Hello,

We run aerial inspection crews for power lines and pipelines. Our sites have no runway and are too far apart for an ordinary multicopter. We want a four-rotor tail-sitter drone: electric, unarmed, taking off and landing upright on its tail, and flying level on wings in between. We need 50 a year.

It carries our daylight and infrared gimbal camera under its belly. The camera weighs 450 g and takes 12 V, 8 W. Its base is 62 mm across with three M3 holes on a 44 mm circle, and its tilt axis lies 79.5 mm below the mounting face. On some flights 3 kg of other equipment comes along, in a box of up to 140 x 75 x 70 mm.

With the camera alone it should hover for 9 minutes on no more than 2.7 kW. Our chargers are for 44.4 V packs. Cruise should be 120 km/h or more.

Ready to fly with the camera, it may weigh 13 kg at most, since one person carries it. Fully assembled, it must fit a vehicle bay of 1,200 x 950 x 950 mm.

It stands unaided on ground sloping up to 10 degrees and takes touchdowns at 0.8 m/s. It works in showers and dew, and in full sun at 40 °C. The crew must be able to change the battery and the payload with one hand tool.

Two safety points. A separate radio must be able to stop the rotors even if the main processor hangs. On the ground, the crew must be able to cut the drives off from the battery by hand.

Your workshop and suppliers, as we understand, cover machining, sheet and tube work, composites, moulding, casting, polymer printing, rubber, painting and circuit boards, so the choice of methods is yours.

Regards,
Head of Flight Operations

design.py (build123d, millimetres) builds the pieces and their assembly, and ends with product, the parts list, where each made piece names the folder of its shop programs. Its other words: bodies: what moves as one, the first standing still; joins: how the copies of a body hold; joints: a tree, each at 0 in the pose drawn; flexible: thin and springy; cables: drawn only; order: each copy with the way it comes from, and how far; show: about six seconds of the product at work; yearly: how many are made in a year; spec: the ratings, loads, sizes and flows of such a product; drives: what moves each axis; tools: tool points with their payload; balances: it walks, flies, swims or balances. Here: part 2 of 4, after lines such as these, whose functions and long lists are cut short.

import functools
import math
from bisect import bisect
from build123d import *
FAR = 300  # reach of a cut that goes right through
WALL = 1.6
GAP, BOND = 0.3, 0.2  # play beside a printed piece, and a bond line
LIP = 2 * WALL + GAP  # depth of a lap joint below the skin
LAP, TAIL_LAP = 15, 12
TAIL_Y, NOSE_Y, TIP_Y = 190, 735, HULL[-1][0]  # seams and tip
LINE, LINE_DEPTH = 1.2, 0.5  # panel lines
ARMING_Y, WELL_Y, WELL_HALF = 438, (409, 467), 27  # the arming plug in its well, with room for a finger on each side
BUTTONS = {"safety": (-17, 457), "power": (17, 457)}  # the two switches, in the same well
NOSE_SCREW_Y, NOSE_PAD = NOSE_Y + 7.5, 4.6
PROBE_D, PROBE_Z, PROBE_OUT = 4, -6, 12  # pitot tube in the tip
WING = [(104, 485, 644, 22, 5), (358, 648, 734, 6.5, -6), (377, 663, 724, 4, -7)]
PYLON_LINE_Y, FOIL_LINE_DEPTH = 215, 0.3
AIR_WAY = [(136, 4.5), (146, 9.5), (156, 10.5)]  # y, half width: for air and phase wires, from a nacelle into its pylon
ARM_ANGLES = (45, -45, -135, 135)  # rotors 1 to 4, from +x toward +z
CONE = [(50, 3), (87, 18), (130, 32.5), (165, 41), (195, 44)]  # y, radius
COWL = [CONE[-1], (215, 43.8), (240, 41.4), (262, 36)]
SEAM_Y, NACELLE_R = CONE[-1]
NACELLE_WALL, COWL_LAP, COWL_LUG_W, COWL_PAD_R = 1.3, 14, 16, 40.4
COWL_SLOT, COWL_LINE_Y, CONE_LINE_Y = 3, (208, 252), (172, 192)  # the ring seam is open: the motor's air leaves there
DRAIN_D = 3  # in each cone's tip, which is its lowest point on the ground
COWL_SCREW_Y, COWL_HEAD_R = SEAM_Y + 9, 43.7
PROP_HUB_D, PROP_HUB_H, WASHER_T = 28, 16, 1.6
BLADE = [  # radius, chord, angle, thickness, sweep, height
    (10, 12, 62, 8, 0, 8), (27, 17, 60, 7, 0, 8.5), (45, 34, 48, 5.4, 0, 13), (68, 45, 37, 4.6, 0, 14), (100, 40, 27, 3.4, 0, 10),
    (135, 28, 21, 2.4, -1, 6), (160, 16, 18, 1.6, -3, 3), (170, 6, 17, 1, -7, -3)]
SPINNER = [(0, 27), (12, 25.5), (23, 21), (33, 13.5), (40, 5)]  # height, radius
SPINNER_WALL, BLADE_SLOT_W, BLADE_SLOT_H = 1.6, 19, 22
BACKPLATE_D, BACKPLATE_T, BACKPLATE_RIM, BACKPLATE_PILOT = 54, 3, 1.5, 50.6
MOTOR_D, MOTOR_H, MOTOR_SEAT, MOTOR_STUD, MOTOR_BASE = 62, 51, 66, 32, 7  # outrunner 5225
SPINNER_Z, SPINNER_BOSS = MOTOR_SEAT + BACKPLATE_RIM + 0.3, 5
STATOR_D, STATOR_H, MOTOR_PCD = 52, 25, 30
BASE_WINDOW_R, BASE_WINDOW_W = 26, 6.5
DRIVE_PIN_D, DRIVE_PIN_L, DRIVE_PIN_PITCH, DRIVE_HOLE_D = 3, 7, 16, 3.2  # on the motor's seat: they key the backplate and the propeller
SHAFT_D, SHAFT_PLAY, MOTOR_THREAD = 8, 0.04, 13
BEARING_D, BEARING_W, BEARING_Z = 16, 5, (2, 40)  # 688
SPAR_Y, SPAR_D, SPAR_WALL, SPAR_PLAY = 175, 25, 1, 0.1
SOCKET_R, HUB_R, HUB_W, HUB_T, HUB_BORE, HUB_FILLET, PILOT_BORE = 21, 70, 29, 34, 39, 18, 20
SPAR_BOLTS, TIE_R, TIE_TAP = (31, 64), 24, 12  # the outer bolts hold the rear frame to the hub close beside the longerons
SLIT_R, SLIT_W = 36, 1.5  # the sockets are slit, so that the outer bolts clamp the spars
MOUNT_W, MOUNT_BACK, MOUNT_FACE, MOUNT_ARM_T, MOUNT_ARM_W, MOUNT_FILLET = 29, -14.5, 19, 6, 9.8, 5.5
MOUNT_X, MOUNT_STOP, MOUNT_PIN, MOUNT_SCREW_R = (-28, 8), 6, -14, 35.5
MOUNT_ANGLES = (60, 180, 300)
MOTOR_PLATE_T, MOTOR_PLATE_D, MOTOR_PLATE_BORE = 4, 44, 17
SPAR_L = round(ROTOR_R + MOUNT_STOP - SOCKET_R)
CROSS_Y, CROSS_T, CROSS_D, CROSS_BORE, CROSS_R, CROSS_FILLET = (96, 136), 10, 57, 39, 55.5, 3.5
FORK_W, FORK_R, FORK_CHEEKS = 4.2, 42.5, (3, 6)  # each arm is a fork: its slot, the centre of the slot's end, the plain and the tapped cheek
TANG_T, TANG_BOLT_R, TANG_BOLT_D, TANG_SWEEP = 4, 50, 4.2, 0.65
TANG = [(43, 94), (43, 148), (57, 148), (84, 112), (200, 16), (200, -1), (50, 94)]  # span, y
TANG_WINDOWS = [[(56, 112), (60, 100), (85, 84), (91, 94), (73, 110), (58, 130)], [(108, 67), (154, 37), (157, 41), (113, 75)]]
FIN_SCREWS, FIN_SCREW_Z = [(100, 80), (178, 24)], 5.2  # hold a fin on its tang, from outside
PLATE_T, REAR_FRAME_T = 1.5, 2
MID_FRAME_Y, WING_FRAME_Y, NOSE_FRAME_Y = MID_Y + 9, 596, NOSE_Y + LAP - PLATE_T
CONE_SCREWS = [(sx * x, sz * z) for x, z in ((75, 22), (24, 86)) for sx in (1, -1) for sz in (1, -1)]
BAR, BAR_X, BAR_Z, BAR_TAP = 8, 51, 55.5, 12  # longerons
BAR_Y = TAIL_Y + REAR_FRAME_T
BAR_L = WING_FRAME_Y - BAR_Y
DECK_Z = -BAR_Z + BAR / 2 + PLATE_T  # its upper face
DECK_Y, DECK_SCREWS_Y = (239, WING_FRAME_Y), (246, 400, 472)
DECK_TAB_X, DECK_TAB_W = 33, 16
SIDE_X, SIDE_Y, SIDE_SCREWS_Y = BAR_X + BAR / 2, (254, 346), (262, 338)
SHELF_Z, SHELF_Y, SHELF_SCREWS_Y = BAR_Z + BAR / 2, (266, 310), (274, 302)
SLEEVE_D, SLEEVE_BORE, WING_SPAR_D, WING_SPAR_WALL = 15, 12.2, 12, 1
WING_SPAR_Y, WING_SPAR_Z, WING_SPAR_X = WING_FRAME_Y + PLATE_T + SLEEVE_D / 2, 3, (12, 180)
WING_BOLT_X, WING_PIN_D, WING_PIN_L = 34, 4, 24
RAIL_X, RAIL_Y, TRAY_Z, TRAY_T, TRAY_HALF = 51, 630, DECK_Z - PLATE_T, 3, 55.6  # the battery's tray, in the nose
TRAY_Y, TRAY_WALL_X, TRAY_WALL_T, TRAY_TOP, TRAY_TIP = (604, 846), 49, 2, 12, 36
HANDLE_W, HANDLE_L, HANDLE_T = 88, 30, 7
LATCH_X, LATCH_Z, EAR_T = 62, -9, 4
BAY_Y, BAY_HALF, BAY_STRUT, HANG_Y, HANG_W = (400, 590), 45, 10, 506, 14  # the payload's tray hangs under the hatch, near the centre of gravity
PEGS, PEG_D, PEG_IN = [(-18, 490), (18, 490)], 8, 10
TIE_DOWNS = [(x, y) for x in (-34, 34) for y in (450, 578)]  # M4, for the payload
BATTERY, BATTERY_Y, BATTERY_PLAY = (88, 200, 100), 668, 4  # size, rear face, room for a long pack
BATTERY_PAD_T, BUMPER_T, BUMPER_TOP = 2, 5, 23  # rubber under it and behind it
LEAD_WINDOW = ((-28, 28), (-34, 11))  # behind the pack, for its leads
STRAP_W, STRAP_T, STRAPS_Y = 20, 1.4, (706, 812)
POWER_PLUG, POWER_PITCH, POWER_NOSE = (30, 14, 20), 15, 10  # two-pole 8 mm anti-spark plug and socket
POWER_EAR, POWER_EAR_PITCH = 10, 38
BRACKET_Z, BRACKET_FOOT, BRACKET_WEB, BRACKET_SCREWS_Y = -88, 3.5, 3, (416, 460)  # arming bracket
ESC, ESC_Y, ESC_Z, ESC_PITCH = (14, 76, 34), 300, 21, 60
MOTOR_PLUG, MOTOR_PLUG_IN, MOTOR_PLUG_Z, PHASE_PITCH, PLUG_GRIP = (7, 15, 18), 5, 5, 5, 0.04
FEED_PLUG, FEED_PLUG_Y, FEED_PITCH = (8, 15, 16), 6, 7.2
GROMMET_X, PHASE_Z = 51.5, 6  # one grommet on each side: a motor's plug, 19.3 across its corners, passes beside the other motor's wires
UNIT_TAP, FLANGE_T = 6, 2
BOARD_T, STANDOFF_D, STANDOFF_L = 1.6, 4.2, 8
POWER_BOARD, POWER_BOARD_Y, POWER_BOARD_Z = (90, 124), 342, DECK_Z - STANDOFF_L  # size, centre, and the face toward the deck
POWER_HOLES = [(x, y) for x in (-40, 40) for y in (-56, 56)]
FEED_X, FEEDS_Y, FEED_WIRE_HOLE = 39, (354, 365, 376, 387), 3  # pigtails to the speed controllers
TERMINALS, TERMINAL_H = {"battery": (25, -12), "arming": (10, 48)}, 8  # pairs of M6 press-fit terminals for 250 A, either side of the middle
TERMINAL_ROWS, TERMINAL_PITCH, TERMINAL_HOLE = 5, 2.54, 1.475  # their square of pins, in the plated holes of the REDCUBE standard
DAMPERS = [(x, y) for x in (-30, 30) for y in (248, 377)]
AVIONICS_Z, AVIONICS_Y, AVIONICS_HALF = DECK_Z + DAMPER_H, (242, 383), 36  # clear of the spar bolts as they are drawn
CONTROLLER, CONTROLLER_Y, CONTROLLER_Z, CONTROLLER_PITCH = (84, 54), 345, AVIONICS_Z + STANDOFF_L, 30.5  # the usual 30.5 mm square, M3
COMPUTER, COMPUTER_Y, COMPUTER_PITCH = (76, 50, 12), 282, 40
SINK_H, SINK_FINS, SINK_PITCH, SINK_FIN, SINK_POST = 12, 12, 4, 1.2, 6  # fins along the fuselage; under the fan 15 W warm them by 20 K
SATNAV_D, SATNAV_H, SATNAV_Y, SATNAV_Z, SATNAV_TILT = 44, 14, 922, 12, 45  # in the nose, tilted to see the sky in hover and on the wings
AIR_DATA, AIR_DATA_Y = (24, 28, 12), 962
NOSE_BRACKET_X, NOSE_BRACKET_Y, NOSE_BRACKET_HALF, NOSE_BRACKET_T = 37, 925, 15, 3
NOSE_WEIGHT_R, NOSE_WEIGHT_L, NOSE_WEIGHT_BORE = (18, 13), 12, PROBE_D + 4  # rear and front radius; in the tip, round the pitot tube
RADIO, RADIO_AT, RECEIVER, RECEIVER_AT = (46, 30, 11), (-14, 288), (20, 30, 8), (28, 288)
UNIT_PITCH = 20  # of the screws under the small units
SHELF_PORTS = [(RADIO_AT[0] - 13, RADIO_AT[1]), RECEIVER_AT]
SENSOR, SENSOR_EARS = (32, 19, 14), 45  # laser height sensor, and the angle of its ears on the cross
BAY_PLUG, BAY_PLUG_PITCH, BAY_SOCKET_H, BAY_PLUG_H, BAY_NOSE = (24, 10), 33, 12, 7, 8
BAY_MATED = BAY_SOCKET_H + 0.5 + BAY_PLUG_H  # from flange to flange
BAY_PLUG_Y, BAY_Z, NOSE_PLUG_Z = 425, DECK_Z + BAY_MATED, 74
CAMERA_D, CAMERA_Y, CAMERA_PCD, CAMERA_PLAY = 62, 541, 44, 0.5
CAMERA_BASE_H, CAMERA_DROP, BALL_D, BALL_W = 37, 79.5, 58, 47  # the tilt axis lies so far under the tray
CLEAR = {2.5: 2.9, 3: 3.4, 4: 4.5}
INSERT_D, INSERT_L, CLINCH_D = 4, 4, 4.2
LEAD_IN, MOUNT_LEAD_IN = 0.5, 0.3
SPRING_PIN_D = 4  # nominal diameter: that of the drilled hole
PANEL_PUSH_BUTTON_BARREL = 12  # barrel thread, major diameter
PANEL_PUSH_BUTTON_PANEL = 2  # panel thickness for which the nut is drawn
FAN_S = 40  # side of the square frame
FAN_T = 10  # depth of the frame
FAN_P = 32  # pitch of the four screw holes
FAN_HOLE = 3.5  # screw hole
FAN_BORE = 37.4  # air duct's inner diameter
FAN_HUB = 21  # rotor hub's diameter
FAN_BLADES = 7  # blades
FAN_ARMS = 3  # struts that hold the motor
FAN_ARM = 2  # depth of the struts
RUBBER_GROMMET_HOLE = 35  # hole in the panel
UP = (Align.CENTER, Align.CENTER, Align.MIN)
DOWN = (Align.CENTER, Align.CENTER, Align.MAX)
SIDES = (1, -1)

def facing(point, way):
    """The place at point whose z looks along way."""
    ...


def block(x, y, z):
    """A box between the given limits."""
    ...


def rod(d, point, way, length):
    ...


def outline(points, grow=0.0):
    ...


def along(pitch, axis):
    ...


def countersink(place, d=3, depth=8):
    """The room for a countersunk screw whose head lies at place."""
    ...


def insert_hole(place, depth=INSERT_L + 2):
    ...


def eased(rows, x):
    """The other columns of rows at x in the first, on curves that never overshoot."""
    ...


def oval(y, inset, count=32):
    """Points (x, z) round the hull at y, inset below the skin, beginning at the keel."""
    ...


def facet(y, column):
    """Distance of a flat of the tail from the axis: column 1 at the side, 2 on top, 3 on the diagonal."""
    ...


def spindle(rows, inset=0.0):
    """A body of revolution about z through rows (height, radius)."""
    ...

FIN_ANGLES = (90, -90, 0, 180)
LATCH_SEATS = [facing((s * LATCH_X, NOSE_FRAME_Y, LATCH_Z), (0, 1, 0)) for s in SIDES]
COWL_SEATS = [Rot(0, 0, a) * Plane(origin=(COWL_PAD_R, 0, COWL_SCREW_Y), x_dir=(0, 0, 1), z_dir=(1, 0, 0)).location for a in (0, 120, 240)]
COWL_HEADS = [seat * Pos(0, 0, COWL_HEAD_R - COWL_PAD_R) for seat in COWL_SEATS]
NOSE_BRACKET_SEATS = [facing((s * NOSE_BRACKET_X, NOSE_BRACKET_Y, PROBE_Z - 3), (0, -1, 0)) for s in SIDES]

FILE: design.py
# ---------------------------------------------------------------- nacelles and rotors

def make_nacelle_cone():
    lip = NACELLE_R - NACELLE_WALL - GAP - 0.1
    with BuildPart() as room:
        add(spindle(CONE, 1.1 * NACELLE_WALL) & block((-60, 60), (-60, 60), (CONE[0][0] + 6, SEAM_Y - 8)))
        with Locations((0, 0, SEAM_Y - 9)):
            Cylinder(MOUNT_SCREW_R + MOUNT_ARM_W / 2 + BOND, COWL_LAP + 10, align=UP)  # seat of the mount's arms
        add([seat * block((-13, 6), (-4.5, 4.5), (-INSERT_L - 1.5, 6)) for seat in COWL_SEATS], mode=Mode.SUBTRACT)
    with BuildPart() as cone:
        add(spindle(CONE))
        add([Rot(0, 0, angle) * block((0, 60), (-LINE / 2, LINE / 2), CONE_LINE_Y) - spindle(CONE, FOIL_LINE_DEPTH) for angle in MOUNT_ANGLES[::2]], mode=Mode.SUBTRACT)
        with Locations((0, 0, CONE[0][0] + 1.4)):
            Sphere(CONE[0][1] + 0.4)
        with BuildSketch(Plane.XY.offset(SEAM_Y)):  # three lugs carry the cowl
            with PolarLocations(lip / 2, len(COWL_SEATS)):
                Rectangle(lip + 2, COWL_LUG_W)
            Circle(lip, mode=Mode.INTERSECT)
        extrude(amount=COWL_LAP)
        add(room.part, mode=Mode.SUBTRACT)
        add([seat * block((SEAM_Y + COWL_SLOT - COWL_SCREW_Y, 6), (-4.3, 4.3), (0, 6)) for seat in COWL_SEATS], mode=Mode.SUBTRACT)
        add([insert_hole(seat, INSERT_L + 2) for seat in COWL_SEATS], mode=Mode.SUBTRACT)
        add(rod(SPAR_D + 2 * BOND, (0, 0, SPAR_Y), (-1, 0, 0), 60), mode=Mode.SUBTRACT)
        add(Solid.extrude(outline([(0, s * half, y) for s in SIDES for y, half in AIR_WAY[::s]]), (-60, 0, 0)), mode=Mode.SUBTRACT)
        Cylinder(DRAIN_D / 2, CONE[1][0], align=UP, mode=Mode.SUBTRACT)
    return cone.part


def make_nacelle_cowl():
    with BuildPart() as room:
        add(spindle(COWL, NACELLE_WALL))
        add([seat * block((-5.5, 6), (-4, 4), (0, 6)) for seat in COWL_SEATS], mode=Mode.SUBTRACT)
    with BuildPart() as cowl:
        add(spindle(COWL))
        add([Rot(0, 0, angle) * block((0, 60), (-LINE / 2, LINE / 2), COWL_LINE_Y) - spindle(COWL, FOIL_LINE_DEPTH) for angle in MOUNT_ANGLES], mode=Mode.SUBTRACT)
        add(room.part, mode=Mode.SUBTRACT)
        split(bisect_by=Plane.XY.offset(SEAM_Y + COWL_SLOT))
        add([countersink(head, depth=5) for head in COWL_HEADS], mode=Mode.SUBTRACT)
    return cowl.part


def propeller():
    """Turns anticlockwise, seen from +z, where it pulls."""
    sections = []
    for radius in range(BLADE[0][0], BLADE[-1][0] + 1, 10):
        chord, angle, thickness, sweep, lift = eased(BLADE, radius)
        turn = math.radians(angle)
        ring = [(chord / 2 * math.cos(t), thickness / 2 * math.sin(t) * (1 + 0.35 * math.cos(t)) + 0.04 * chord * math.sin(t) ** 2) for t in map(math.radians, range(-160, 161, 32))]
        points = [(radius, sweep + u * math.cos(turn) - v * math.sin(turn), lift + u * math.sin(turn) + v * math.cos(turn)) for u, v in ring]
        sections.append(Wire([Edge.make_spline(points, parameters=list(range(len(points)))), Edge.make_line(points[-1], points[0])]))
    blade = Solid.make_loft(sections)
    with BuildPart() as prop:
        Cylinder(PROP_HUB_D / 2, PROP_HUB_H, align=UP, rotation=(0, 0, 60))
        add([Rot(0, 0, a) * blade for a in (0, 120, 240)])
        Hole(SHAFT_D / 2, 40)
        with Locations(*along(DRIVE_PIN_PITCH, "y")):
            Cylinder(DRIVE_HOLE_D / 2, DRIVE_PIN_L - BACKPLATE_T + 1, align=UP, mode=Mode.SUBTRACT)
    return prop.part


def make_anticlockwise_propeller():
    return propeller()


def make_clockwise_propeller():
    return mirror(propeller(), Plane.XZ)


def make_spinner():
    shaft_end = MOTOR_SEAT + MOTOR_STUD - SPINNER_Z
    with BuildPart() as room:
        add(spindle(SPINNER, SPINNER_WALL) & block((-40, 40), (-40, 40), (-1, shaft_end)))
        Cylinder((BACKPLATE_PILOT + GAP) / 2, BACKPLATE_T - BACKPLATE_RIM + 0.5, align=UP)
    with BuildPart() as spinner:
        add(spindle(SPINNER))
        add(room.part, mode=Mode.SUBTRACT)
        with BuildSketch(Plane.YZ.offset(PROP_HUB_D / 2), mode=Mode.PRIVATE) as notch:
            RectangleRounded(BLADE_SLOT_W, 2 * BLADE_SLOT_H, 6)
        with PolarLocations(0, 3):
            add(Solid.extrude(notch.sketch.face(), (20, 0, 0)), mode=Mode.SUBTRACT)
        with Locations((0, 0, SPINNER[-1][0])):
            CounterBoreHole(CLEAR[3] / 2, 3.1, SPINNER[-1][0] - shaft_end - SPINNER_BOSS, 20)
    return spinner.part


def make_spinner_backplate():
    with BuildPart() as plate:
        Cylinder(BACKPLATE_D / 2, BACKPLATE_RIM, align=UP)
        Cylinder(BACKPLATE_PILOT / 2, BACKPLATE_T, align=UP)
        chamfer(plate.edges().sort_by(Axis.Z)[-1], LEAD_IN)
        Hole(SHAFT_D / 2, BACKPLATE_T)
        with Locations(*along(DRIVE_PIN_PITCH, "y")):
            Hole(DRIVE_HOLE_D / 2, BACKPLATE_T)
    return plate.part


def mount_block():
    with BuildSketch() as shape, Locations((sum(MOUNT_X) / 2, 0)):
        RectangleRounded(MOUNT_X[1] - MOUNT_X[0], MOUNT_W, 2)
    return shape.sketch


def rounded_inside(sketch, radius):
    """The outline with its inside corners rounded, as a cutter leaves them."""
    return Face(sketch.face().outer_wire().offset_2d(radius).offset_2d(-radius))


def mount_star():
    with BuildSketch() as shape:
        add(mount_block())
        with PolarLocations(MOUNT_SCREW_R / 2, len(MOUNT_ANGLES), MOUNT_ANGLES[0]):
            SlotCenterToCenter(MOUNT_SCREW_R, MOUNT_ARM_W)
    return rounded_inside(shape.sketch, MOUNT_FILLET)


def make_motor_mount():
    with BuildPart() as mount:
        with BuildSketch(Plane.XY.offset(MOUNT_BACK)):
            add(mount_block())
        extrude(amount=MOUNT_FACE - MOUNT_BACK)
        with BuildSketch(Plane.XY.offset(MOUNT_FACE)):
            add(mount_star())
        extrude(amount=-MOUNT_ARM_T)
        with Locations(facing((MOUNT_X[0], 0, 0), (-1, 0, 0))):
            CounterBoreHole(PILOT_BORE / 2, (SPAR_D + SPAR_PLAY) / 2, MOUNT_STOP - MOUNT_X[0], 60)
            CounterSinkHole(PILOT_BORE / 2, SPAR_D / 2 + MOUNT_LEAD_IN, 10, 90)
        with Locations((0, 0, MOUNT_FACE)):
            with PolarLocations(MOUNT_SCREW_R, len(MOUNT_ANGLES), MOUNT_ANGLES[0]):
                Hole(2, MOUNT_ARM_T)  # M4
            with Locations((MOUNT_PIN, 0)):
                Hole(SPRING_PIN_D / 2, MOUNT_FACE - MOUNT_BACK)
    return mount.part


def make_motor_plate():
    with BuildPart() as plate:
        with BuildSketch() as star:
            Circle(MOTOR_PLATE_D / 2)
            with PolarLocations(MOUNT_SCREW_R / 2, len(MOUNT_ANGLES), MOUNT_ANGLES[0]):
                SlotCenterToCenter(MOUNT_SCREW_R, MOUNT_ARM_W)
            fillet([v for v in star.vertices() if abs(Vector(v).length - MOTOR_PLATE_D / 2) < 0.01 and abs(v.Y) > 1], 6)
            Circle(MOTOR_PLATE_BORE / 2, mode=Mode.SUBTRACT)
            with PolarLocations(MOUNT_SCREW_R, len(MOUNT_ANGLES), MOUNT_ANGLES[0]):
                Circle(CLEAR[4] / 2, mode=Mode.SUBTRACT)
        extrude(amount=MOTOR_PLATE_T)
        add([countersink(head, 4) for head in MOTOR_HEADS], mode=Mode.SUBTRACT)
    return plate.part


def make_motor_base():
    with BuildPart() as base:
        Cylinder(MOTOR_D / 2, 3, align=UP)
        with BuildSketch():  # air ways, between the motor plate's arms
            for angle in MOUNT_ANGLES:
                SlotArc(Edge.make_circle(BASE_WINDOW_R, start_angle=angle - 90, end_angle=angle - 30), BASE_WINDOW_W)
        extrude(amount=3, mode=Mode.SUBTRACT)
        Cylinder(MOTOR_PCD / 2 + 4, MOTOR_BASE, align=UP)
        Cylinder(BEARING_D / 2 + 2, BEARING_Z[1] + BEARING_W, align=UP)  # carries the stator
        Cylinder(BEARING_D / 2 - 2, MOTOR_H, align=UP, mode=Mode.SUBTRACT)
        Cylinder(BEARING_D / 2, BEARING_Z[0] + BEARING_W, align=UP, mode=Mode.SUBTRACT)
        with Locations((0, 0, BEARING_Z[1])):
            Cylinder(BEARING_D / 2, BEARING_W, align=UP, mode=Mode.SUBTRACT)
        with PolarLocations(MOTOR_PCD / 2, 4, 45):
            Cylinder(2, MOTOR_BASE, align=UP, mode=Mode.SUBTRACT)  # M4
    return base.part


def make_motor_stator():
    with BuildPart() as stator, Locations((0, 0, MOTOR_H / 2 + 1)):
        Cylinder(STATOR_D / 2, STATOR_H)
        Cylinder(STATOR_D / 2 - 1.5, STATOR_H + 9)  # the coils' ends
        Cylinder(BEARING_D / 2 + 2, MOTOR_H, mode=Mode.SUBTRACT)
        with PolarLocations(STATOR_D * 0.42, 12):
            Box(STATOR_D * 0.3, 2, MOTOR_H, mode=Mode.SUBTRACT)
    return stator.part


def make_motor_bearing():
    with BuildPart() as bearing:
        Cylinder(BEARING_D / 2, BEARING_W, align=UP)
        Hole(SHAFT_D / 2, BEARING_W)
    return bearing.part


def make_motor_bell():
    with BuildPart() as bell:
        with BuildSketch(Plane.XY.offset(MOTOR_BASE + 1)):
            Circle(MOTOR_D / 2)
            Circle(STATOR_D / 2 + 0.3, mode=Mode.SUBTRACT)  # steel ring with its magnets
        extrude(amount=MOTOR_H - MOTOR_BASE - 1)
        with BuildSketch(Plane.XY.offset(MOTOR_H)):
            Circle(MOTOR_D / 2)
            with PolarLocations(18.5, 6):
                RectangleRounded(11, 12, 3, mode=Mode.SUBTRACT)
        extrude(amount=-3)
        with Locations((0, 0, MOTOR_H)):
            Cylinder(11, MOTOR_SEAT - MOTOR_H, align=UP)  # propeller seat
            Cylinder(5.2, MOTOR_H - BEARING_Z[1] - BEARING_W - 0.05, align=DOWN)
        with Locations((0, 0, MOTOR_SEAT + MOTOR_STUD)):
            Cylinder((SHAFT_D - SHAFT_PLAY) / 2, MOTOR_SEAT + MOTOR_STUD - 0.5, align=DOWN)
            Cylinder(SHAFT_D / 2, MOTOR_THREAD, align=DOWN)  # M8
        chamfer(bell.edges().sort_by(Axis.Z)[-1], LEAD_IN)
        with Locations((0, 0, MOTOR_SEAT)), Locations(*along(DRIVE_PIN_PITCH, "y")):
            Cylinder(DRIVE_PIN_D / 2, DRIVE_PIN_L, align=UP)
        with Locations((0, 0, BEARING_Z[0] - 0.05)):
            Cylinder(5.5, 0.8, align=DOWN)  # circlip
        with Locations((0, 0, MOTOR_SEAT + MOTOR_STUD)):
            Hole(1.5, 10)  # M3
    return bell.part


# ---------------------------------------------------------------- structure

def hub_outline():
    with BuildSketch() as cross:
        RectangleRounded(2 * HUB_R, HUB_W, 1)
        RectangleRounded(HUB_W, 2 * HUB_R, 1)
        fillet([v for v in cross.vertices() if Vector(v).length < HUB_W], HUB_FILLET)
    return cross.sketch


def make_pylon_hub():
    """Its front face lies on z = 0."""
    with BuildPart() as hub:
        add(hub_outline())
        extrude(amount=-HUB_T)
        Hole(HUB_BORE / 2, HUB_T)
        with Locations(*(Rot(0, 0, 90 * k) * facing((HUB_R, 0, SPAR_Y - TAIL_Y), (1, 0, 0)) for k in range(4))):
            add(rod(PILOT_BORE, (0, 0, 0), (0, 0, -1), HUB_R - 10), mode=Mode.SUBTRACT)
            add(rod(SPAR_D + SPAR_PLAY, (0, 0, 0), (0, 0, -1), HUB_R - SOCKET_R), mode=Mode.SUBTRACT)
            Cone(SPAR_D / 2 - 1, SPAR_D / 2 + LEAD_IN, 1 + LEAD_IN, align=DOWN, mode=Mode.SUBTRACT)
        with Locations((0, 0, SPAR_Y - TAIL_Y)), PolarLocations(HUB_R, 4):
            Box(2 * (HUB_R - SLIT_R), HUB_W + 2, SLIT_W, mode=Mode.SUBTRACT)
        for radius in SPAR_BOLTS:
            with PolarLocations(radius, 4):
                Cylinder(CLEAR[4] / 2, TAIL_Y - SPAR_Y, align=DOWN, mode=Mode.SUBTRACT)
                Hole(2, HUB_T)  # M4 in the rear wall
        with PolarLocations(TIE_R, 4, 45):
            Hole(1.65, HUB_T)
        with Locations((0, 0, 0), (0, 0, TIE_TAP - HUB_T)), PolarLocations(TIE_R, 4, 45):
            Cylinder(2, TIE_TAP, align=DOWN, mode=Mode.SUBTRACT)  # M4 from both faces
    return hub.part


def tube(d, wall, length, holes):
    """A tube along x from 0, with cross holes (x, d) along y."""
    with BuildPart() as piece:
        with BuildSketch(Plane.YZ):
            Circle(d / 2)
            Circle(d / 2 - wall, mode=Mode.SUBTRACT)
        extrude(amount=length)
        add([rod(size, (x, -d, 0), (0, 1, 0), 2 * d) for x, size in holes], mode=Mode.SUBTRACT)
    return piece.part


SPAR_HOLES = [*((r - SOCKET_R, CLEAR[4]) for r in SPAR_BOLTS), (SPAR_L - MOUNT_STOP + MOUNT_PIN, SPRING_PIN_D)]
SLEEVE_L, WING_SPAR_L = 2 * WING[0][0], WING_SPAR_X[1] - WING_SPAR_X[0]
SLEEVE_HOLES = [(SLEEVE_L / 2 + s * WING_BOLT_X, CLEAR[3]) for s in SIDES]
WING_SPAR_HOLES = [(WING_BOLT_X - WING_SPAR_X[0], CLEAR[3])]


def make_pylon_spar():
    return tube(SPAR_D, SPAR_WALL, SPAR_L, SPAR_HOLES)


def make_wing_sleeve():
    return tube(SLEEVE_D, (SLEEVE_D - SLEEVE_BORE) / 2, SLEEVE_L, SLEEVE_HOLES)


def make_wing_spar():
    return tube(WING_SPAR_D, WING_SPAR_WALL, WING_SPAR_L, WING_SPAR_HOLES)


def cross_outline(forked=True):
    plain, tapped = FORK_CHEEKS
    with BuildSketch() as shape:
        Circle(CROSS_D / 2)
        with PolarLocations(0, 4), Locations((CROSS_R / 2, (tapped - plain) / 2)):
            RectangleRounded(CROSS_R, plain + FORK_W + tapped, 1)
        fillet([v for v in shape.vertices() if abs(Vector(v).length - CROSS_D / 2) < 0.01], CROSS_FILLET)
        if forked:
            with PolarLocations(CROSS_R, 4):
                SlotCenterToCenter(2 * (CROSS_R - FORK_R), FORK_W, mode=Mode.SUBTRACT)
    return shape.sketch


def make_fin_cross():
    """Two sets of forked arms on one core, whose front face, on z = 0, seats on the hub."""
    seat = TAIL_Y - HUB_T
    length = seat - CROSS_Y[0]
    with BuildPart() as cross:
        Cylinder(CROSS_D / 2, length, align=UP)
        for y in CROSS_Y:
            with BuildSketch(Plane.XY.offset(seat - y - CROSS_T)):
                add(cross_outline())
            extrude(amount=CROSS_T)
        with Locations((0, 0, length)):
            Hole(CROSS_BORE / 2, length)
            with PolarLocations(TIE_R, 4):
                Hole(CLEAR[4] / 2, length)
            with PolarLocations(TIE_R, 2, SENSOR_EARS):
                Hole(1.5, CROSS_T)  # M3
        for d, way in ((TANG_BOLT_D, -1), (4, 1)):  # a close hole, and M4
            add([Rot(0, 0, 90 * k) * rod(d, (TANG_BOLT_R, 0, seat - y - CROSS_T / 2), (0, way, 0), CROSS_T) for y in CROSS_Y for k in range(4)], mode=Mode.SUBTRACT)
    return cross.part


def make_fin_tang():
    with BuildPart() as tang:
        with BuildSketch() as shape:
            Polygon(*TANG[::-1], align=None)
            fillet([v for v in shape.vertices() if (v.X, v.Y) != TANG[3]], 2)
            add([softened(corners, 2) for corners in TANG_WINDOWS], mode=Mode.SUBTRACT)
            add([*discs(TANG_BOLT_D, [(TANG_BOLT_R, y + CROSS_T / 2) for y in CROSS_Y]), *discs(3, FIN_SCREWS)], mode=Mode.SUBTRACT)  # M3
        extrude(amount=TANG_T)
    return tang.part


def longeron(tapped_holes, plain_holes=()):
    """A bar along y from 0, tapped M4 at both ends and M3 across."""
    with BuildPart() as bar:
        Box(BAR, BAR_L, BAR, align=(Align.CENTER, Align.MIN, Align.CENTER))
        add([rod(4, (0, 0, 0), (0, 1, 0), BAR_TAP), rod(4, (0, BAR_L, 0), (0, -1, 0), BAR_TAP)], mode=Mode.SUBTRACT)
        add([rod(3, (-BAR, y - BAR_Y, 0), (1, 0, 0), 2 * BAR) for y in SIDE_SCREWS_Y], mode=Mode.SUBTRACT)
        add([rod(d, (0, y - BAR_Y, -BAR), (0, 0, 1), 2 * BAR) for d, holes in ((3, tapped_holes), (CLEAR[3], plain_holes)) for y in holes], mode=Mode.SUBTRACT)
    return bar.part


def make_upper_longeron():
    return longeron((*SHELF_SCREWS_Y, HANG_Y))


def make_lower_longeron():
    return longeron(BRACKET_SCREWS_Y, DECK_SCREWS_Y)


def frame_outline(y, inset):
    """The hull's section in sixteen arcs."""
    ring = oval(y, inset)
    return Face(Wire([Edge.make_three_point_arc(ring[k], ring[k + 1], ring[(k + 2) % len(ring)]) for k in range(0, len(ring), 2)]))


def discs(d, points):
    return [Pos(*point) * Face(Wire.make_circle(d / 2)) for point in points]


def window(x, y, radius):
    """A rounded rectangle between the given limits."""
    with BuildSketch() as shape, Locations((sum(x) / 2, sum(y) / 2)):
        RectangleRounded(abs(x[1] - x[0]), abs(y[1] - y[0]), radius)
    return shape.sketch


def softened(corners, radius):
    """A polygon with rounded corners."""
    with BuildSketch() as shape:
        Polygon(*corners, align=None)
        fillet(shape.vertices(), radius)
    return shape.sketch


def mirrored(x, y):
    return [(sx * x, sy * y) for sx in SIDES for sy in SIDES]


def polar(radius, angles):
    return [(radius * math.cos(math.radians(a)), radius * math.sin(math.radians(a))) for a in angles]


BARS = [(sx * BAR_X, sz * BAR_Z) for sz in SIDES for sx in SIDES]  # the upper two first
TIES = polar(TIE_R, FIN_ANGLES)
SPAR_BOLT_HOLES = [point for angle in ARM_ANGLES for r in SPAR_BOLTS for point in polar(r, [angle])]
WING_BOLTS = [(s * WING_BOLT_X, WING_SPAR_Z) for s in SIDES]
BAY_SCREWS = [(x, BAY_PLUG_Y) for x, _ in along(BAY_PLUG_PITCH, "x")]

NOSE_SOCKET_SCREWS = [(x, NOSE_PLUG_Z) for x, _ in along(BAY_PLUG_PITCH, "x")]
CAMERA_HOLES = polar(CAMERA_PCD / 2, (90, 210, 330))
CAMERA_SCREWS = [(x, CAMERA_Y + y) for x, y in CAMERA_HOLES]
HANGERS = [(s * BAR_X, HANG_Y) for s in SIDES]
DECK_SCREWS = [(s * BAR_X, y) for y in DECK_SCREWS_Y for s in SIDES]
BRACKET_SCREWS = [(s * BAR_X, y) for y in BRACKET_SCREWS_Y for s in SIDES]
GROMMETS = along(2 * GROMMET_X, "x")
SIDE_SCREWS = [(y, s * BAR_Z) for y in SIDE_SCREWS_Y for s in SIDES]
SHELF_SCREWS = [(s * BAR_X, y) for y in SHELF_SCREWS_Y for s in SIDES]
ESC_SCREWS = [(ESC_Y + s * ESC_PITCH / 2, sz * ESC_Z) for sz in SIDES for s in SIDES]
UNIT_SCREWS = [(x, y + s * UNIT_PITCH / 2) for x, y in (RADIO_AT, RECEIVER_AT) for s in SIDES]
SOCKET_SCREWS = [(x, WING_FRAME_Y - POWER_EAR / 2) for x, _ in along(POWER_EAR_PITCH, "x")]
PLUG_SCREWS = [(x, WING_FRAME_Y + POWER_PLUG[2] - POWER_EAR / 2) for x, _ in along(POWER_EAR_PITCH, "x")]
POWER_POSTS = [(x, POWER_BOARD_Y + y) for x, y in POWER_HOLES]
CONTROLLER_HOLES = mirrored(CONTROLLER_PITCH / 2, CONTROLLER_PITCH / 2)
CONTROLLER_POSTS = [(x, CONTROLLER_Y + y) for x, y in CONTROLLER_HOLES]
COMPUTER_SCREWS = [(s * COMPUTER_PITCH / 2, COMPUTER_Y) for s in SIDES]
FAN_HOLES, SINK_TOP = mirrored(FAN_P / 2, FAN_P / 2), COMPUTER[2] + SINK_H
MOTOR_HEADS = [facing((x, y, 0), (0, 0, -1)) for x, y in polar(MOTOR_PCD / 2, range(45, 360, 90))]


def make_rear_frame():
    flat = facet(TAIL_Y, 3) - 1.1 * LIP - GAP
    with BuildPart() as frame:
        with BuildSketch():
            add(frame_outline(TAIL_Y, LIP + GAP))
            Rectangle(2 * flat, 2 * flat, rotation=45, mode=Mode.INTERSECT)
            Circle(HUB_BORE / 2, mode=Mode.SUBTRACT)
            air_way = softened([(-13, 33), (13, 33), (41, 60), (38, 78), (-38, 78), (-41, 60)], 6)
            add([air_way, Rot(0, 0, 180) * air_way, *discs(12, mirrored(64, 39))], mode=Mode.SUBTRACT)
            add([*discs(CLEAR[4], BARS + TIES + SPAR_BOLT_HOLES), *discs(CLEAR[3], CONE_SCREWS), *discs(RUBBER_GROMMET_HOLE, GROMMETS)], mode=Mode.SUBTRACT)
        extrude(amount=REAR_FRAME_T)
    return frame.part


def make_middle_frame():
    """Open on top, where the payload goes in."""
    inner, outer = BAR_X - BAR / 2, BAR_X + BAR / 2 + GAP
    with BuildPart() as frame:
        with BuildSketch():
            with BuildSketch(mode=Mode.PRIVATE) as opening:
                add(frame_outline(MID_FRAME_Y, LIP + 9))
                add([window((s * inner, s * 100), (sz * (BAR_Z - 9), sz * (BAR_Z + 8)), 1) for s in SIDES for sz in SIDES], mode=Mode.SUBTRACT)  # lugs
            add(frame_outline(MID_FRAME_Y, LIP + BOND))
            add([opening.sketch, window((-100, 100), (BAR_Z + 7.5, 130), 1)], mode=Mode.SUBTRACT)
            for low, high in ((BAR_Z - BAR / 2, BAR_Z + BAR / 2), (-BAR_Z - BAR / 2, DECK_Z)):
                with Locations((0, (low + high) / 2)):
                    Rectangle(2 * outer, high - low + 2 * GAP, mode=Mode.SUBTRACT)  # notches for the longerons and the deck
        extrude(amount=PLATE_T)
    return frame.part


def make_wing_frame():
    with BuildPart() as frame:
        with BuildSketch():
            add(frame_outline(WING_FRAME_Y + PLATE_T, WALL + BOND))
            Polygon((-100, -120), (100, -120), (100, 8), (62, 66), (-62, 66), (-100, 8), align=None, mode=Mode.INTERSECT)  # passes under the hatch's ledge
            add([window((-42, 42), (15, 58), 10), window((-40, 40), (-86, -59), 12), window((-38, 38), (-42, -9), 10),
                 window((-POWER_PLUG[0] / 2 - 3, POWER_PLUG[0] / 2 + 3), (-70, DECK_Z + 1), 2),  # for the battery's plug
                 *(window((s * 45, s * 75), (-45, -11), 10) for s in SIDES), *(window((s * 49, s * 74), (14, 38), 10) for s in SIDES)], mode=Mode.SUBTRACT)
            with Locations(*((s * DECK_TAB_X, DECK_Z - PLATE_T / 2) for s in SIDES)):
                Rectangle(DECK_TAB_W + 2 * GAP, PLATE_T + 2 * GAP, mode=Mode.SUBTRACT)
            add([*discs(CLEAR[4], BARS), *discs(CLINCH_D, WING_BOLTS)], mode=Mode.SUBTRACT)
        extrude(amount=PLATE_T)
    return frame.part


def make_nose_frame():
    with BuildPart() as frame:
        with BuildSketch():
            add(frame_outline(NOSE_Y + LAP, LIP + BOND))
            add([window((-TRAY_WALL_X - 1.5, TRAY_WALL_X + 1.5), (TRAY_Z - 5, 60), 4), window((-27, 27), (TRAY_Z - POWER_PLUG[1] - 3, 0), 4)], mode=Mode.SUBTRACT)  # mouth for the battery and its plug
            add([window((-9, 9), (NOSE_PLUG_Z - 3.5, NOSE_PLUG_Z + 3.5), 2), *discs(CLINCH_D, NOSE_SOCKET_SCREWS)], mode=Mode.SUBTRACT)  # for the nose's socket
            add([window((s * 55, s * 70), z, 7) for s in SIDES for z in ((-42, -19), (2, 44))], mode=Mode.SUBTRACT)
            add([*discs(15, [(s * 34, 72) for s in SIDES]), *discs(10, [(s * 36, -65) for s in SIDES])], mode=Mode.SUBTRACT)
            add(window((-TRAY_HALF - 0.6, TRAY_HALF + 0.6), (TRAY_Z - 0.6, TRAY_Z + TRAY_T + 0.8), 0.5), mode=Mode.SUBTRACT)
            add(discs(CLEAR[3], [(s * LATCH_X, LATCH_Z) for s in SIDES]), mode=Mode.SUBTRACT)
            with Locations(*oval(NOSE_SCREW_Y, NOSE_PAD - 5, 4)):
                RectangleRounded(11, 11, 0.5, mode=Mode.SUBTRACT)  # the nose cap's pads pass here
        extrude(amount=PLATE_T)
    return frame.part


def make_deck():
    with BuildPart() as deck:
        with BuildSketch():
            add(window((-SIDE_X + 0.1, SIDE_X - 0.1), DECK_Y, 3))
            add(discs(14, DECK_SCREWS))
            with Locations(*((s * DECK_TAB_X, DECK_Y[1]) for s in SIDES)):
                Rectangle(DECK_TAB_W, 2 * PLATE_T)
            add([*(window((-44, 44), y, 8) for y in ((255, 279), (293, 370), (434, 481), (499, 582))), window((-33, 33), (384, 416), 8)], mode=Mode.SUBTRACT)
            add([*discs(CLINCH_D, DECK_SCREWS + POWER_POSTS + BAY_SCREWS), *discs(CLEAR[3], DAMPERS + SOCKET_SCREWS), *discs(PEG_D + GAP, PEGS)], mode=Mode.SUBTRACT)
        extrude(amount=PLATE_T)
    return deck.part


def make_side_plate():
    with BuildPart() as plate:
        with BuildSketch():
            add(window(SIDE_Y, (-BAR_Z - 5, BAR_Z + 5), 4))
            add([window((ESC_Y - 23, ESC_Y + 23), (s * 5, s * 48), 8) for s in SIDES], mode=Mode.SUBTRACT)
            add(discs(CLEAR[3], SIDE_SCREWS + ESC_SCREWS), mode=Mode.SUBTRACT)
        extrude(amount=PLATE_T)
    return plate.part


def make_radio_shelf():
    with BuildPart() as shelf:
        with BuildSketch():
            add(window((-SIDE_X + 0.1, SIDE_X - 0.1), SHELF_Y, 4))
            add([window((-6, 17), (SHELF_Y[0] + 7, SHELF_Y[1] - 7), 6), *discs(10, SHELF_PORTS), *discs(CLEAR[3], SHELF_SCREWS + UNIT_SCREWS)], mode=Mode.SUBTRACT)
        extrude(amount=PLATE_T)
    return shelf.part


def make_avionics_plate():
    with BuildPart() as plate:
        with BuildSketch():
            add(window((-AVIONICS_HALF, AVIONICS_HALF), AVIONICS_Y, 5))
            add([window((-14, 14), (COMPUTER_Y - 32, COMPUTER_Y + 38), 8), *discs(26, [(0, CONTROLLER_Y)])], mode=Mode.SUBTRACT)
            add([*discs(CLEAR[3], DAMPERS + COMPUTER_SCREWS), *discs(STANDOFF_D, CONTROLLER_POSTS)], mode=Mode.SUBTRACT)
        extrude(amount=PLATE_T)
    return plate.part


BAY_PLUG_SEATS = [facing((x, y, BAY_Z), (0, 0, -1)) for x, y in BAY_SCREWS]
ARMING_Z = BRACKET_Z + PANEL_PUSH_BUTTON_PANEL  # the socket's face, on the bracket's floor
ARMING_HEADS = [facing((x, ARMING_Y - POWER_PLUG[1] / 2 - BRACKET_WEB, ARMING_Z + POWER_EAR / 2), (0, -1, 0)) for x, _ in along(POWER_EAR_PITCH, "x")]
SATNAV_AT = Pos(0, SATNAV_Y, SATNAV_Z) * Rot(-SATNAV_TILT, 0, 0)
AIR_DATA_AT = Pos(0, AIR_DATA_Y, PROBE_Z - AIR_DATA[2] / 2)
NOSE_UNIT_HEADS = [unit * facing((x, y, -NOSE_BRACKET_T), (0, 0, -1)) for unit, axis in ((SATNAV_AT, "x"), (AIR_DATA_AT, "y")) for x, y in along(UNIT_PITCH, axis)]
PAD_Y = (BATTERY_Y + 2, TRAY_Y[1])


def pad_windows():
    """Two openings in the battery's pad, and in the floor under it."""
    rear, middle, front = PAD_Y[0], sum(PAD_Y) / 2, PAD_Y[1]
    return [window((-31, 31), y, 10) for y in ((rear + 8, middle - 5), (middle + 5, front - 8))]


def make_battery_tray():
    """The pack stays strapped in it. It slides in through the nose frame, mates its plug, and stands on the wing frame beside the four longerons."""
    (rear, waist), mouth, strap = TRAY_Y, NOSE_Y + LAP, BATTERY[0] / 2
    back, front = BATTERY_Y - BUMPER_T, BATTERY_Y + BATTERY[1] + BATTERY_PLAY
    tip, knee, ramp = front + TRAY_T, TRAY_Z + TRAY_WALL_X - TRAY_TIP, BUMPER_TOP + 1
    heel, top = WING_FRAME_Y + PLATE_T, BAR_Z - BAR / 2 - 0.5
    plan = [(TRAY_WALL_X, rear), (TRAY_WALL_X, RAIL_Y + 4), (TRAY_HALF - 3, RAIL_Y + 4), (TRAY_HALF, RAIL_Y + 10), (TRAY_HALF, mouth), (TRAY_WALL_X, mouth), (TRAY_WALL_X, waist), (TRAY_TIP, tip)]
    end = [(TRAY_TIP, TRAY_Z), (TRAY_WALL_X, knee), (TRAY_WALL_X, TRAY_TOP)]
    with BuildPart() as tray:
        with BuildSketch(Plane.XY.offset(TRAY_Z)):
            Polygon(*((s * x, y) for s in SIDES for x, y in plan[::s]), align=None)
            add([*pad_windows(), window((-38, 38), (rear + 20, back - 8), 8), *discs(CLEAR[3], PLUG_SCREWS),
                 *(window((s * (strap - 1), s * (strap + 2.5)), (y - STRAP_W / 2 - 1.5, y + STRAP_W / 2 + 1.5), 1) for s in SIDES for y in STRAPS_Y)], mode=Mode.SUBTRACT)
        extrude(amount=TRAY_T)
        with BuildSketch(Plane.YZ.offset(TRAY_WALL_X - TRAY_WALL_T), Plane.YZ.offset(-TRAY_WALL_X)):  # side walls
            Polygon((heel, TRAY_Z), (waist, TRAY_Z), (tip, knee), (tip, TRAY_TOP), (mouth, TRAY_TOP), (back, top), (heel, top), align=None)
            add([window(y, (TRAY_Z + 14, TRAY_TOP - 12), 12) for y in ((back + 14, mouth - 12), (mouth + 16, waist + 12))], mode=Mode.SUBTRACT)
            add(window((heel - 30, back - 22), (TRAY_Z + 10, top - 10), 26), mode=Mode.SUBTRACT)  # two legs, round the wing's sleeve
        extrude(amount=TRAY_WALL_T)
        add([block((s * (TRAY_WALL_X - 8), s * TRAY_WALL_X), (heel, back), z) for s in SIDES for z in ((top - TRAY_T, top), (TRAY_Z + TRAY_T - 1, TRAY_Z + TRAY_T + 2))])  # flanges on the legs
        with BuildSketch(Plane.YZ.offset(-TRAY_WALL_X)):  # rear wall, with a ramp above the bumper
            Polygon((back - TRAY_T, TRAY_Z), (back, TRAY_Z), (back, ramp), (BATTERY_Y - 0.5, ramp), (back - 1, ramp + 8), (back - TRAY_T, ramp + 8), align=None)
        extrude(amount=2 * TRAY_WALL_X)
        with BuildSketch(Plane.XZ.offset(-tip)):  # front wall
            Polygon(*((s * x, z) for s in SIDES for x, z in end[::s]), align=None)
            add(window((-36, 36), (TRAY_Z + 12, TRAY_TOP - 12), 10), mode=Mode.SUBTRACT)
        extrude(amount=TRAY_T)
        with BuildSketch(Plane.XY.offset(TRAY_TOP - HANDLE_T)):  # handle, in line with the pack's weight
            add(window((-HANDLE_W / 2, HANDLE_W / 2), (front - HANDLE_L, tip + HANDLE_L), 12))
            add([window((HANDLE_T - HANDLE_W / 2, HANDLE_W / 2 - HANDLE_T), (tip + 2, tip + HANDLE_L - HANDLE_T), 5), window((-FAR, FAR), (0, front + 1), 1)], mode=Mode.SUBTRACT)
        extrude(amount=HANDLE_T)
        with BuildSketch(Plane.YZ.offset(TRAY_WALL_T - TRAY_WALL_X)):  # ramp on the front wall
            Polygon((front, TRAY_TOP - HANDLE_T), (tip + 0.5, TRAY_TOP + 0.5), (front - 1, TRAY_TOP + 0.5), align=None)
        extrude(amount=2 * (TRAY_WALL_X - TRAY_WALL_T), mode=Mode.SUBTRACT)
        with BuildSketch(Plane.XZ.offset(-back)):
            add(window(*LEAD_WINDOW, 8))
        extrude(amount=TRAY_T, mode=Mode.SUBTRACT)
        add([block((s * (TRAY_WALL_X - 1), s * (LATCH_X + 6)), (mouth, mouth + EAR_T), (LATCH_Z - 8, LATCH_Z + 8)) for s in SIDES])
        add([seat * rod(CLEAR[3], (0, 0, 0), (0, 0, 1), 10) for seat in LATCH_SEATS], mode=Mode.SUBTRACT)
    return tray.part


def make_battery_pad():
    with BuildPart() as pad:
        with BuildSketch():
            add(window((2 - BATTERY[0] / 2, BATTERY[0] / 2 - 2), PAD_Y, 4))
            add(pad_windows(), mode=Mode.SUBTRACT)
        extrude(amount=BATTERY_PAD_T)
    return pad.part


def make_battery_bumper():
    """The pack stands on it in hover and at touchdown."""
    with BuildPart() as bumper:
        with BuildSketch():
            add(window((2 - BATTERY[0] / 2, BATTERY[0] / 2 - 2), (TRAY_Z + TRAY_T + 3, BUMPER_TOP), 4))
            add(window(*LEAD_WINDOW, 8), mode=Mode.SUBTRACT)
        extrude(amount=BUMPER_T)
    return bumper.part


def make_arming_bracket():
    """The floor of the well. It hangs under the lower longerons, so that no power wire ties the shells to the frame."""
    wide, long, _ = POWER_PLUG
    rear, front = WELL_Y
    top, heel, toe = -BAR_Z - BAR / 2, BAR_X - BAR / 2, BAR_X + 5
    foot = top - BRACKET_FOOT
    under = [(WELL_HALF, BRACKET_Z), (heel, foot)]
    half = [*under, (toe, foot), (toe, top), (heel - 0.5, top), (heel - 0.5, top - 1), (WELL_HALF - 1, ARMING_Z)]
    with BuildPart() as bracket:
        with BuildSketch(Plane.XZ.offset(-front)):
            add(outline([(s * x, z) for s in SIDES for x, z in half[::s]]))
        extrude(amount=front - rear, dir=(0, -1, 0))
        with BuildSketch(Plane.XZ.offset(long / 2 - ARMING_Y)):  # web, which carries the socket
            add(outline([(s * x, z) for s in SIDES for x, z in under[::s]]))
            with Locations((0, ARMING_Z + POWER_EAR)):
                Rectangle(FAR, FAR, align=(Align.CENTER, Align.MIN), mode=Mode.SUBTRACT)
        extrude(amount=BRACKET_WEB, dir=(0, -1, 0))
        with Locations((0, ARMING_Y, BRACKET_Z)):
            Box(wide + 1, long + 1, PANEL_PUSH_BUTTON_PANEL, align=UP, mode=Mode.SUBTRACT)
        add([*(rod(PANEL_PUSH_BUTTON_BARREL + GAP, (x, y, BRACKET_Z), (0, 0, 1), PANEL_PUSH_BUTTON_PANEL) for x, y in BUTTONS.values()),
             *(rod(CLEAR[3], (x, y, top), (0, 0, -1), BRACKET_FOOT) for x, y in BRACKET_SCREWS),
             *(head * rod(CLEAR[3], (0, 0, 0), (0, 0, -1), BRACKET_WEB) for head in ARMING_HEADS)], mode=Mode.SUBTRACT)
    return bracket.part


def make_payload_tray():
    """Lowered through the hatch by its cross bar, which is screwed onto the upper longerons; two pegs find the deck before the plug does."""
    rear, front = BAY_Y
    top = SHELF_Z + EAR_T
    side = [(rear, BAY_Z), (front, BAY_Z), (front, BAY_Z + BAY_STRUT), (HANG_Y + HANG_W / 2, top), (HANG_Y - HANG_W / 2, top), (rear, BAY_Z + BAY_STRUT)]
    with BuildPart() as tray:
        with BuildSketch(Plane.XY.offset(BAY_Z)):
            add(window((-BAY_HALF, BAY_HALF), BAY_Y, 1))
            add([window((-26, 26), (BAY_PLUG_Y + 10, PEGS[0][1] - 10), 8), window((-34, 34), (rear + 5, BAY_PLUG_Y - 9), 5), *discs(CAMERA_PCD - 12, [(0, CAMERA_Y)]),
                 *discs(CLEAR[4], TIE_DOWNS), *discs(CLEAR[3], CAMERA_SCREWS)], mode=Mode.SUBTRACT)
        extrude(amount=TRAY_T)
        with BuildSketch(Plane.YZ.offset(BAY_HALF - TRAY_T), Plane.YZ.offset(-BAY_HALF)):
            Polygon(*side, align=None)
            add(softened([(rear + 14, BAY_Z + BAY_STRUT), (front - 13, BAY_Z + BAY_STRUT), (HANG_Y, top - BAY_STRUT)], 4), mode=Mode.SUBTRACT)
        extrude(amount=TRAY_T)
        add(block((-BAR_X - 5, BAR_X + 5), (HANG_Y - HANG_W / 2, HANG_Y + HANG_W / 2), (SHELF_Z, top)))
        add(block((-BAY_HALF, BAY_HALF), (HANG_Y - 2, HANG_Y + 2), (SHELF_Z - 6, top)))
        with Locations(*((x, y, DECK_Z + 2) for x, y in PEGS)):
            Cone(PEG_D / 2, PEG_D - 1, BAY_MATED - 2, align=UP)
            Cylinder(PEG_D / 2, PEG_IN / 2 + 2, align=DOWN)
        with Locations(*((x, y, DECK_Z - PEG_IN) for x, y in PEGS)):
            Cone(PEG_D / 4, PEG_D / 2, PEG_IN / 2, align=UP)
        add([seat * rod(9, (0, 0, 0), (0, 0, -1), INSERT_L + 3) for seat in BAY_PLUG_SEATS])
        add([*(insert_hole(seat) for seat in BAY_PLUG_SEATS), *(rod(CLEAR[3], (x, y, SHELF_Z), (0, 0, 1), EAR_T) for x, y in HANGERS)], mode=Mode.SUBTRACT)
    return tray.part


def make_nose_bracket():
    """Carries the satellite receiver and the air data unit."""
    half, thick = NOSE_BRACKET_HALF, NOSE_BRACKET_T
    shelf, rear = AIR_DATA_AT.position.Z, NOSE_BRACKET_Y - thick
    slope = (SATNAV_Z - shelf) / math.sin(math.radians(SATNAV_TILT))
    with BuildPart() as bracket:
        add(block((-half, half), (rear, AIR_DATA_Y + AIR_DATA[1] / 2), (shelf - thick, shelf)))
        add(SATNAV_AT * block((-half, half), (-half, slope), (-thick, 0)))
        add(block((-NOSE_BRACKET_X - 4.5, NOSE_BRACKET_X + 4.5), (rear, NOSE_BRACKET_Y), (shelf - thick, PROBE_Z + 3)))
        add([place * rod(CLEAR[3], (0, 0, -thick), (0, 0, 1), 2 * thick) for place in (*NOSE_UNIT_HEADS, *NOSE_BRACKET_SEATS)], mode=Mode.SUBTRACT)
    return bracket.part


def make_nose_weight():
    """Offsets the fin cross. Its bore leaves the pitot tube's countersink open."""
    with BuildPart() as weight:
        Cone(*NOSE_WEIGHT_R, NOSE_WEIGHT_L, align=UP)
        Hole(NOSE_WEIGHT_BORE / 2, NOSE_WEIGHT_L)
    return weight.part


# ---------------------------------------------------------------- boards and bought units

def bare_board(size, holes, wire_holes=()):
    with BuildPart() as board:
        with BuildSketch():
            RectangleRounded(*size, 3)
            add([*discs(3.2, holes), *wire_holes], mode=Mode.SUBTRACT)
        extrude(amount=BOARD_T)
    return board.part


def make_power_board():
    feeds = [(s * FEED_X, y - POWER_BOARD_Y) for s in SIDES for y in FEEDS_Y]
    with BuildSketch() as pins, Locations(*((s * x, y) for x, y in TERMINALS.values() for s in SIDES)):
        with GridLocations(TERMINAL_PITCH, TERMINAL_PITCH, TERMINAL_ROWS, TERMINAL_ROWS):
            Circle(TERMINAL_HOLE / 2)
    return bare_board(POWER_BOARD, POWER_HOLES, [*discs(FEED_WIRE_HOLE, feeds), pins.sketch])


def make_flight_controller():
    return bare_board(CONTROLLER, CONTROLLER_HOLES)


def cased(size, holes, fins=0):
    """A unit in a case on z = 0, tapped M3 from below, with a heat sink of so many fins."""
    long, wide, high = size
    with BuildPart() as unit:
        with BuildSketch():
            RectangleRounded(long, wide, 2)
        extrude(amount=high)
        if fins:
            with Locations((0, 0, high)), GridLocations(0, wide / fins, 1, fins - 1):
                Box(long, 0.6 * wide / fins, 0.3 * high, align=DOWN, mode=Mode.SUBTRACT)
        with Locations(*holes):
            Cylinder(1.5, UNIT_TAP, align=UP, mode=Mode.SUBTRACT)
    return unit.part


def make_speed_controller():
    high, long, wide = ESC
    with BuildPart() as unit:
        add(cased((long, wide, high), along(ESC_PITCH, "x"), 9))
        with Locations((-long / 2, 0, MOTOR_PLUG_Z)):
            Box(2 * MOTOR_PLUG_IN, MOTOR_PLUG[2] - PLUG_GRIP, MOTOR_PLUG[0] - PLUG_GRIP, mode=Mode.SUBTRACT)  # socket for the phases
        with Locations((long / 2, FEED_PLUG_Y, MOTOR_PLUG_Z)):
            Box(2 * MOTOR_PLUG_IN, FEED_PLUG[2] - PLUG_GRIP, FEED_PLUG[0] - PLUG_GRIP, mode=Mode.SUBTRACT)  # and for the supply
    return unit.part


def keyed_plug(high, long, wide):
    with BuildPart() as plug:
        Box(long, wide, high, align=(Align.MAX, Align.CENTER, Align.CENTER))
        chamfer(plug.edges().filter_by(Axis.X).sort_by(Axis.Z)[-1], 1.5)  # key
    return plug.part


def make_motor_plug():
    return keyed_plug(*MOTOR_PLUG)


def make_feed_plug():
    return keyed_plug(*FEED_PLUG)


def make_mission_computer():
    with BuildPart() as computer:
        add(cased(COMPUTER, along(COMPUTER_PITCH, "x")))
        with BuildSketch(Plane.XY.offset(COMPUTER[2])):
            with GridLocations(SINK_PITCH, 0, SINK_FINS, 1):
                Rectangle(SINK_FIN, COMPUTER[1])
            add(discs(SINK_POST, FAN_HOLES))
        extrude(amount=SINK_H)
        with Locations((0, 0, SINK_TOP)), Locations(*FAN_HOLES):
            Hole(1.5, UNIT_TAP)  # M3
    return computer.part


def make_fan_frame():
    """Blows toward -z."""
    with BuildPart() as frame:
        with BuildSketch():
            RectangleRounded(FAN_S, FAN_S, 3.4)
            add([*discs(FAN_BORE, [(0, 0)]), *discs(FAN_HOLE, FAN_HOLES)], mode=Mode.SUBTRACT)
        extrude(amount=FAN_T)
        with BuildSketch():
            Circle(FAN_HUB / 2)
            with PolarLocations(FAN_BORE / 4, FAN_ARMS):
                Rectangle(FAN_BORE / 2 + 1, 3.8)
        extrude(amount=FAN_ARM)
    return frame.part


def make_fan_rotor():
    low, high = FAN_ARM + 0.4, FAN_T - 0.5
    root, tip = FAN_HUB / 2 - 1, FAN_BORE / 2 - 1
    with BuildPart() as rotor:
        with Locations((0, 0, low)):
            Cylinder(FAN_HUB / 2, high - low, align=UP)
        fillet(rotor.edges().sort_by(Axis.Z)[-1], 0.8)
        with Locations((0, 0, (low + high) / 2)), PolarLocations((root + tip) / 2, FAN_BLADES):
            Box(tip - root, 8, 0.8, rotation=(38, 0, 0))  # flat blades
    return rotor.part


def make_data_radio():
    with BuildPart() as radio:
        add(cased(RADIO, along(UNIT_PITCH, "y")))
        add(rod(7, (-14, 0, RADIO[2] / 2), (0, 1, 0), 66))  # antenna
    return radio.part


def make_stop_receiver():
    with BuildPart() as receiver:
        add(cased(RECEIVER, along(UNIT_PITCH, "y")))
        add(rod(3, (5, 0, RECEIVER[2] / 2), (0, 1, 0), 55))  # antenna
    return receiver.part


def make_satellite_receiver():
    with BuildPart() as receiver:
        Cylinder(SATNAV_D / 2, SATNAV_H, align=UP)
        fillet(receiver.edges().sort_by(Axis.Z)[-1], 4)
        with Locations(*along(UNIT_PITCH, "x")):
            Cylinder(1.5, UNIT_TAP, align=UP, mode=Mode.SUBTRACT)
    return receiver.part


def make_air_data_unit():
    _, long, high = AIR_DATA
    with BuildPart() as unit:
        add(cased(AIR_DATA, along(UNIT_PITCH, "y")))
        with BuildSketch(Plane.XZ.offset(-long / 2)), Locations((0, high / 2)):  # pitot tube
            Circle(PROBE_D / 2)
            Circle(PROBE_D / 4, mode=Mode.SUBTRACT)
        extrude(amount=AIR_DATA_Y + long / 2 - TIP_Y - PROBE_OUT)
    return unit.part


def make_height_sensor():
    with BuildPart() as sensor:
        Box(*SENSOR, align=UP)
        with BuildSketch():
            SlotCenterToCenter(2 * TIE_R, 8)
            add(discs(CLEAR[3], along(2 * TIE_R, "x")), mode=Mode.SUBTRACT)
        extrude(amount=FLANGE_T)
        with Locations((0, 0, SENSOR[2])), Locations(*along(SENSOR[0] / 2, "x")):
            Hole(6, 1.5)  # lenses
    return sensor.part


def make_camera_base():
    """The camera's three parts hang from z = 0."""
    with BuildPart() as base:
        Cylinder(CAMERA_D / 2, CAMERA_BASE_H, align=DOWN)
        with Locations(*CAMERA_HOLES):
            Cylinder(1.5, UNIT_TAP, align=DOWN, mode=Mode.SUBTRACT)
        with Locations((0, 0, -CAMERA_BASE_H)):
            Cylinder(10, 8, align=UP, mode=Mode.SUBTRACT)  # pan bearing
    return base.part


def make_camera_yoke():
    top = -CAMERA_BASE_H - CAMERA_PLAY
    with BuildPart() as yoke:
        with BuildSketch(Plane.XZ):
            with BuildLine():
                Polyline((0, -CAMERA_DROP - CAMERA_D / 2), (0, top + 8), (9.95, top + 8), (9.95, top), (CAMERA_D / 2, top), (CAMERA_D / 2, -CAMERA_DROP))
                CenterArc((0, -CAMERA_DROP), CAMERA_D / 2, 0, -90)
            make_face()
        revolve(axis=Axis.Z)
        with Locations((0, 0, BALL_D / 2 + 1 - CAMERA_DROP)):
            Box(BALL_W + 2 * CAMERA_PLAY, FAR, FAR, align=DOWN, mode=Mode.SUBTRACT)
        add(rod(10, (-BALL_W / 2 - 4, 0, -CAMERA_DROP), (1, 0, 0), BALL_W + 8), mode=Mode.SUBTRACT)  # tilt bearings
    return yoke.part


def make_camera_ball():
    with BuildPart() as ball:
        with Locations((0, 0, -CAMERA_DROP)):
            Sphere(BALL_D / 2)
            Box(BALL_W, BALL_D + 2, BALL_D + 2, mode=Mode.INTERSECT)
            Cylinder(4.95, BALL_W + 7.8, rotation=(0, 90, 0))
        for x, d in ((-8, 18), (10.5, 13)):  # infrared and daylight lens
            add(rod(d, (x, 0, 7 - CAMERA_DROP - BALL_D / 2), (0, 0, -1), 8), mode=Mode.SUBTRACT)
    return ball.part


def bay_flange():
    with BuildSketch() as flange:
        RectangleRounded(BAY_PLUG_PITCH + 8, BAY_PLUG[1], 2)
        add(discs(CLEAR[3], along(BAY_PLUG_PITCH, "x")), mode=Mode.SUBTRACT)
    return flange.sketch


def make_bay_socket():
    wide, high = BAY_PLUG
    with BuildPart() as socket:
        add(bay_flange())
        extrude(amount=FLANGE_T)
        Box(wide, high, BAY_SOCKET_H, align=UP)
        with Locations((0, 0, BAY_SOCKET_H)):
            Box(wide - 3, high - 2, BAY_NOSE, align=DOWN, mode=Mode.SUBTRACT)
    return socket.part


def make_bay_plug():
    wide, high = BAY_PLUG
    with BuildPart() as plug:
        add(bay_flange())
        extrude(amount=FLANGE_T)
        Box(wide, high, BAY_PLUG_H, align=UP)
        Box(wide - 4, high - 3, BAY_PLUG_H + BAY_NOSE, align=UP)
        chamfer(plug.faces().sort_by(Axis.Z)[-1].edges(), 1)
    return plug.part


def make_battery():
    with BuildPart() as pack:
        Box(*BATTERY, align=(Align.CENTER, Align.MIN, Align.MIN))
        fillet(pack.edges().filter_by(Axis.Y).group_by(Axis.Z)[-1], 4)
    return pack.part


def make_battery_strap():
    wide, high = BATTERY[0], BATTERY[2] + BATTERY_PAD_T + TRAY_T
    with BuildPart() as strap:
        with BuildSketch(Plane.XZ) as loop:
            Rectangle(wide, high, align=(Align.CENTER, Align.MIN))
            fillet(loop.vertices().group_by(Axis.Y)[-1], 4)
            inside = loop.sketch
            offset(amount=STRAP_T)
            add(inside, mode=Mode.SUBTRACT)
        extrude(amount=STRAP_W / 2, both=True)
    return strap.part


def power_nose(grow=0.0):
    """The keyed nose of a power plug, below z = 0."""
    wide, long, _ = POWER_PLUG
    with BuildPart() as nose:
        Box(wide - 3 + grow, long - 3 + grow, POWER_NOSE, align=DOWN)
        chamfer(nose.edges().filter_by(Axis.Z).group_by(Axis.X)[0], 3)
    return nose.part


def power_ears(z):
    """Two ears at that height, tapped M3 from the broad face at +y."""
    face = POWER_PLUG[1] / 2
    with BuildPart() as ears:
        with Locations((0, face - UNIT_TAP / 2, z)):
            Box(POWER_EAR_PITCH + 8, UNIT_TAP, POWER_EAR)
        add([rod(3, (x, face, z), (0, -1, 0), UNIT_TAP) for x, _ in along(POWER_EAR_PITCH, "x")], mode=Mode.SUBTRACT)
    return ears.part


SOCKET_EARS_Z, PLUG_EARS_Z = -POWER_EAR / 2, POWER_PLUG[2] - POWER_EAR / 2


def make_power_socket():
    with BuildPart() as socket:
        Box(*POWER_PLUG, align=DOWN)
        add(power_ears(SOCKET_EARS_Z))
        add(power_nose(-PLUG_GRIP), mode=Mode.SUBTRACT)
    return socket.part


def make_battery_plug():
    with BuildPart() as plug:
        Box(*POWER_PLUG, align=UP)
        add([power_ears(PLUG_EARS_Z), power_nose()])
        chamfer(plug.faces().sort_by(Axis.Z)[0].edges(), 1.5)
    return plug.part
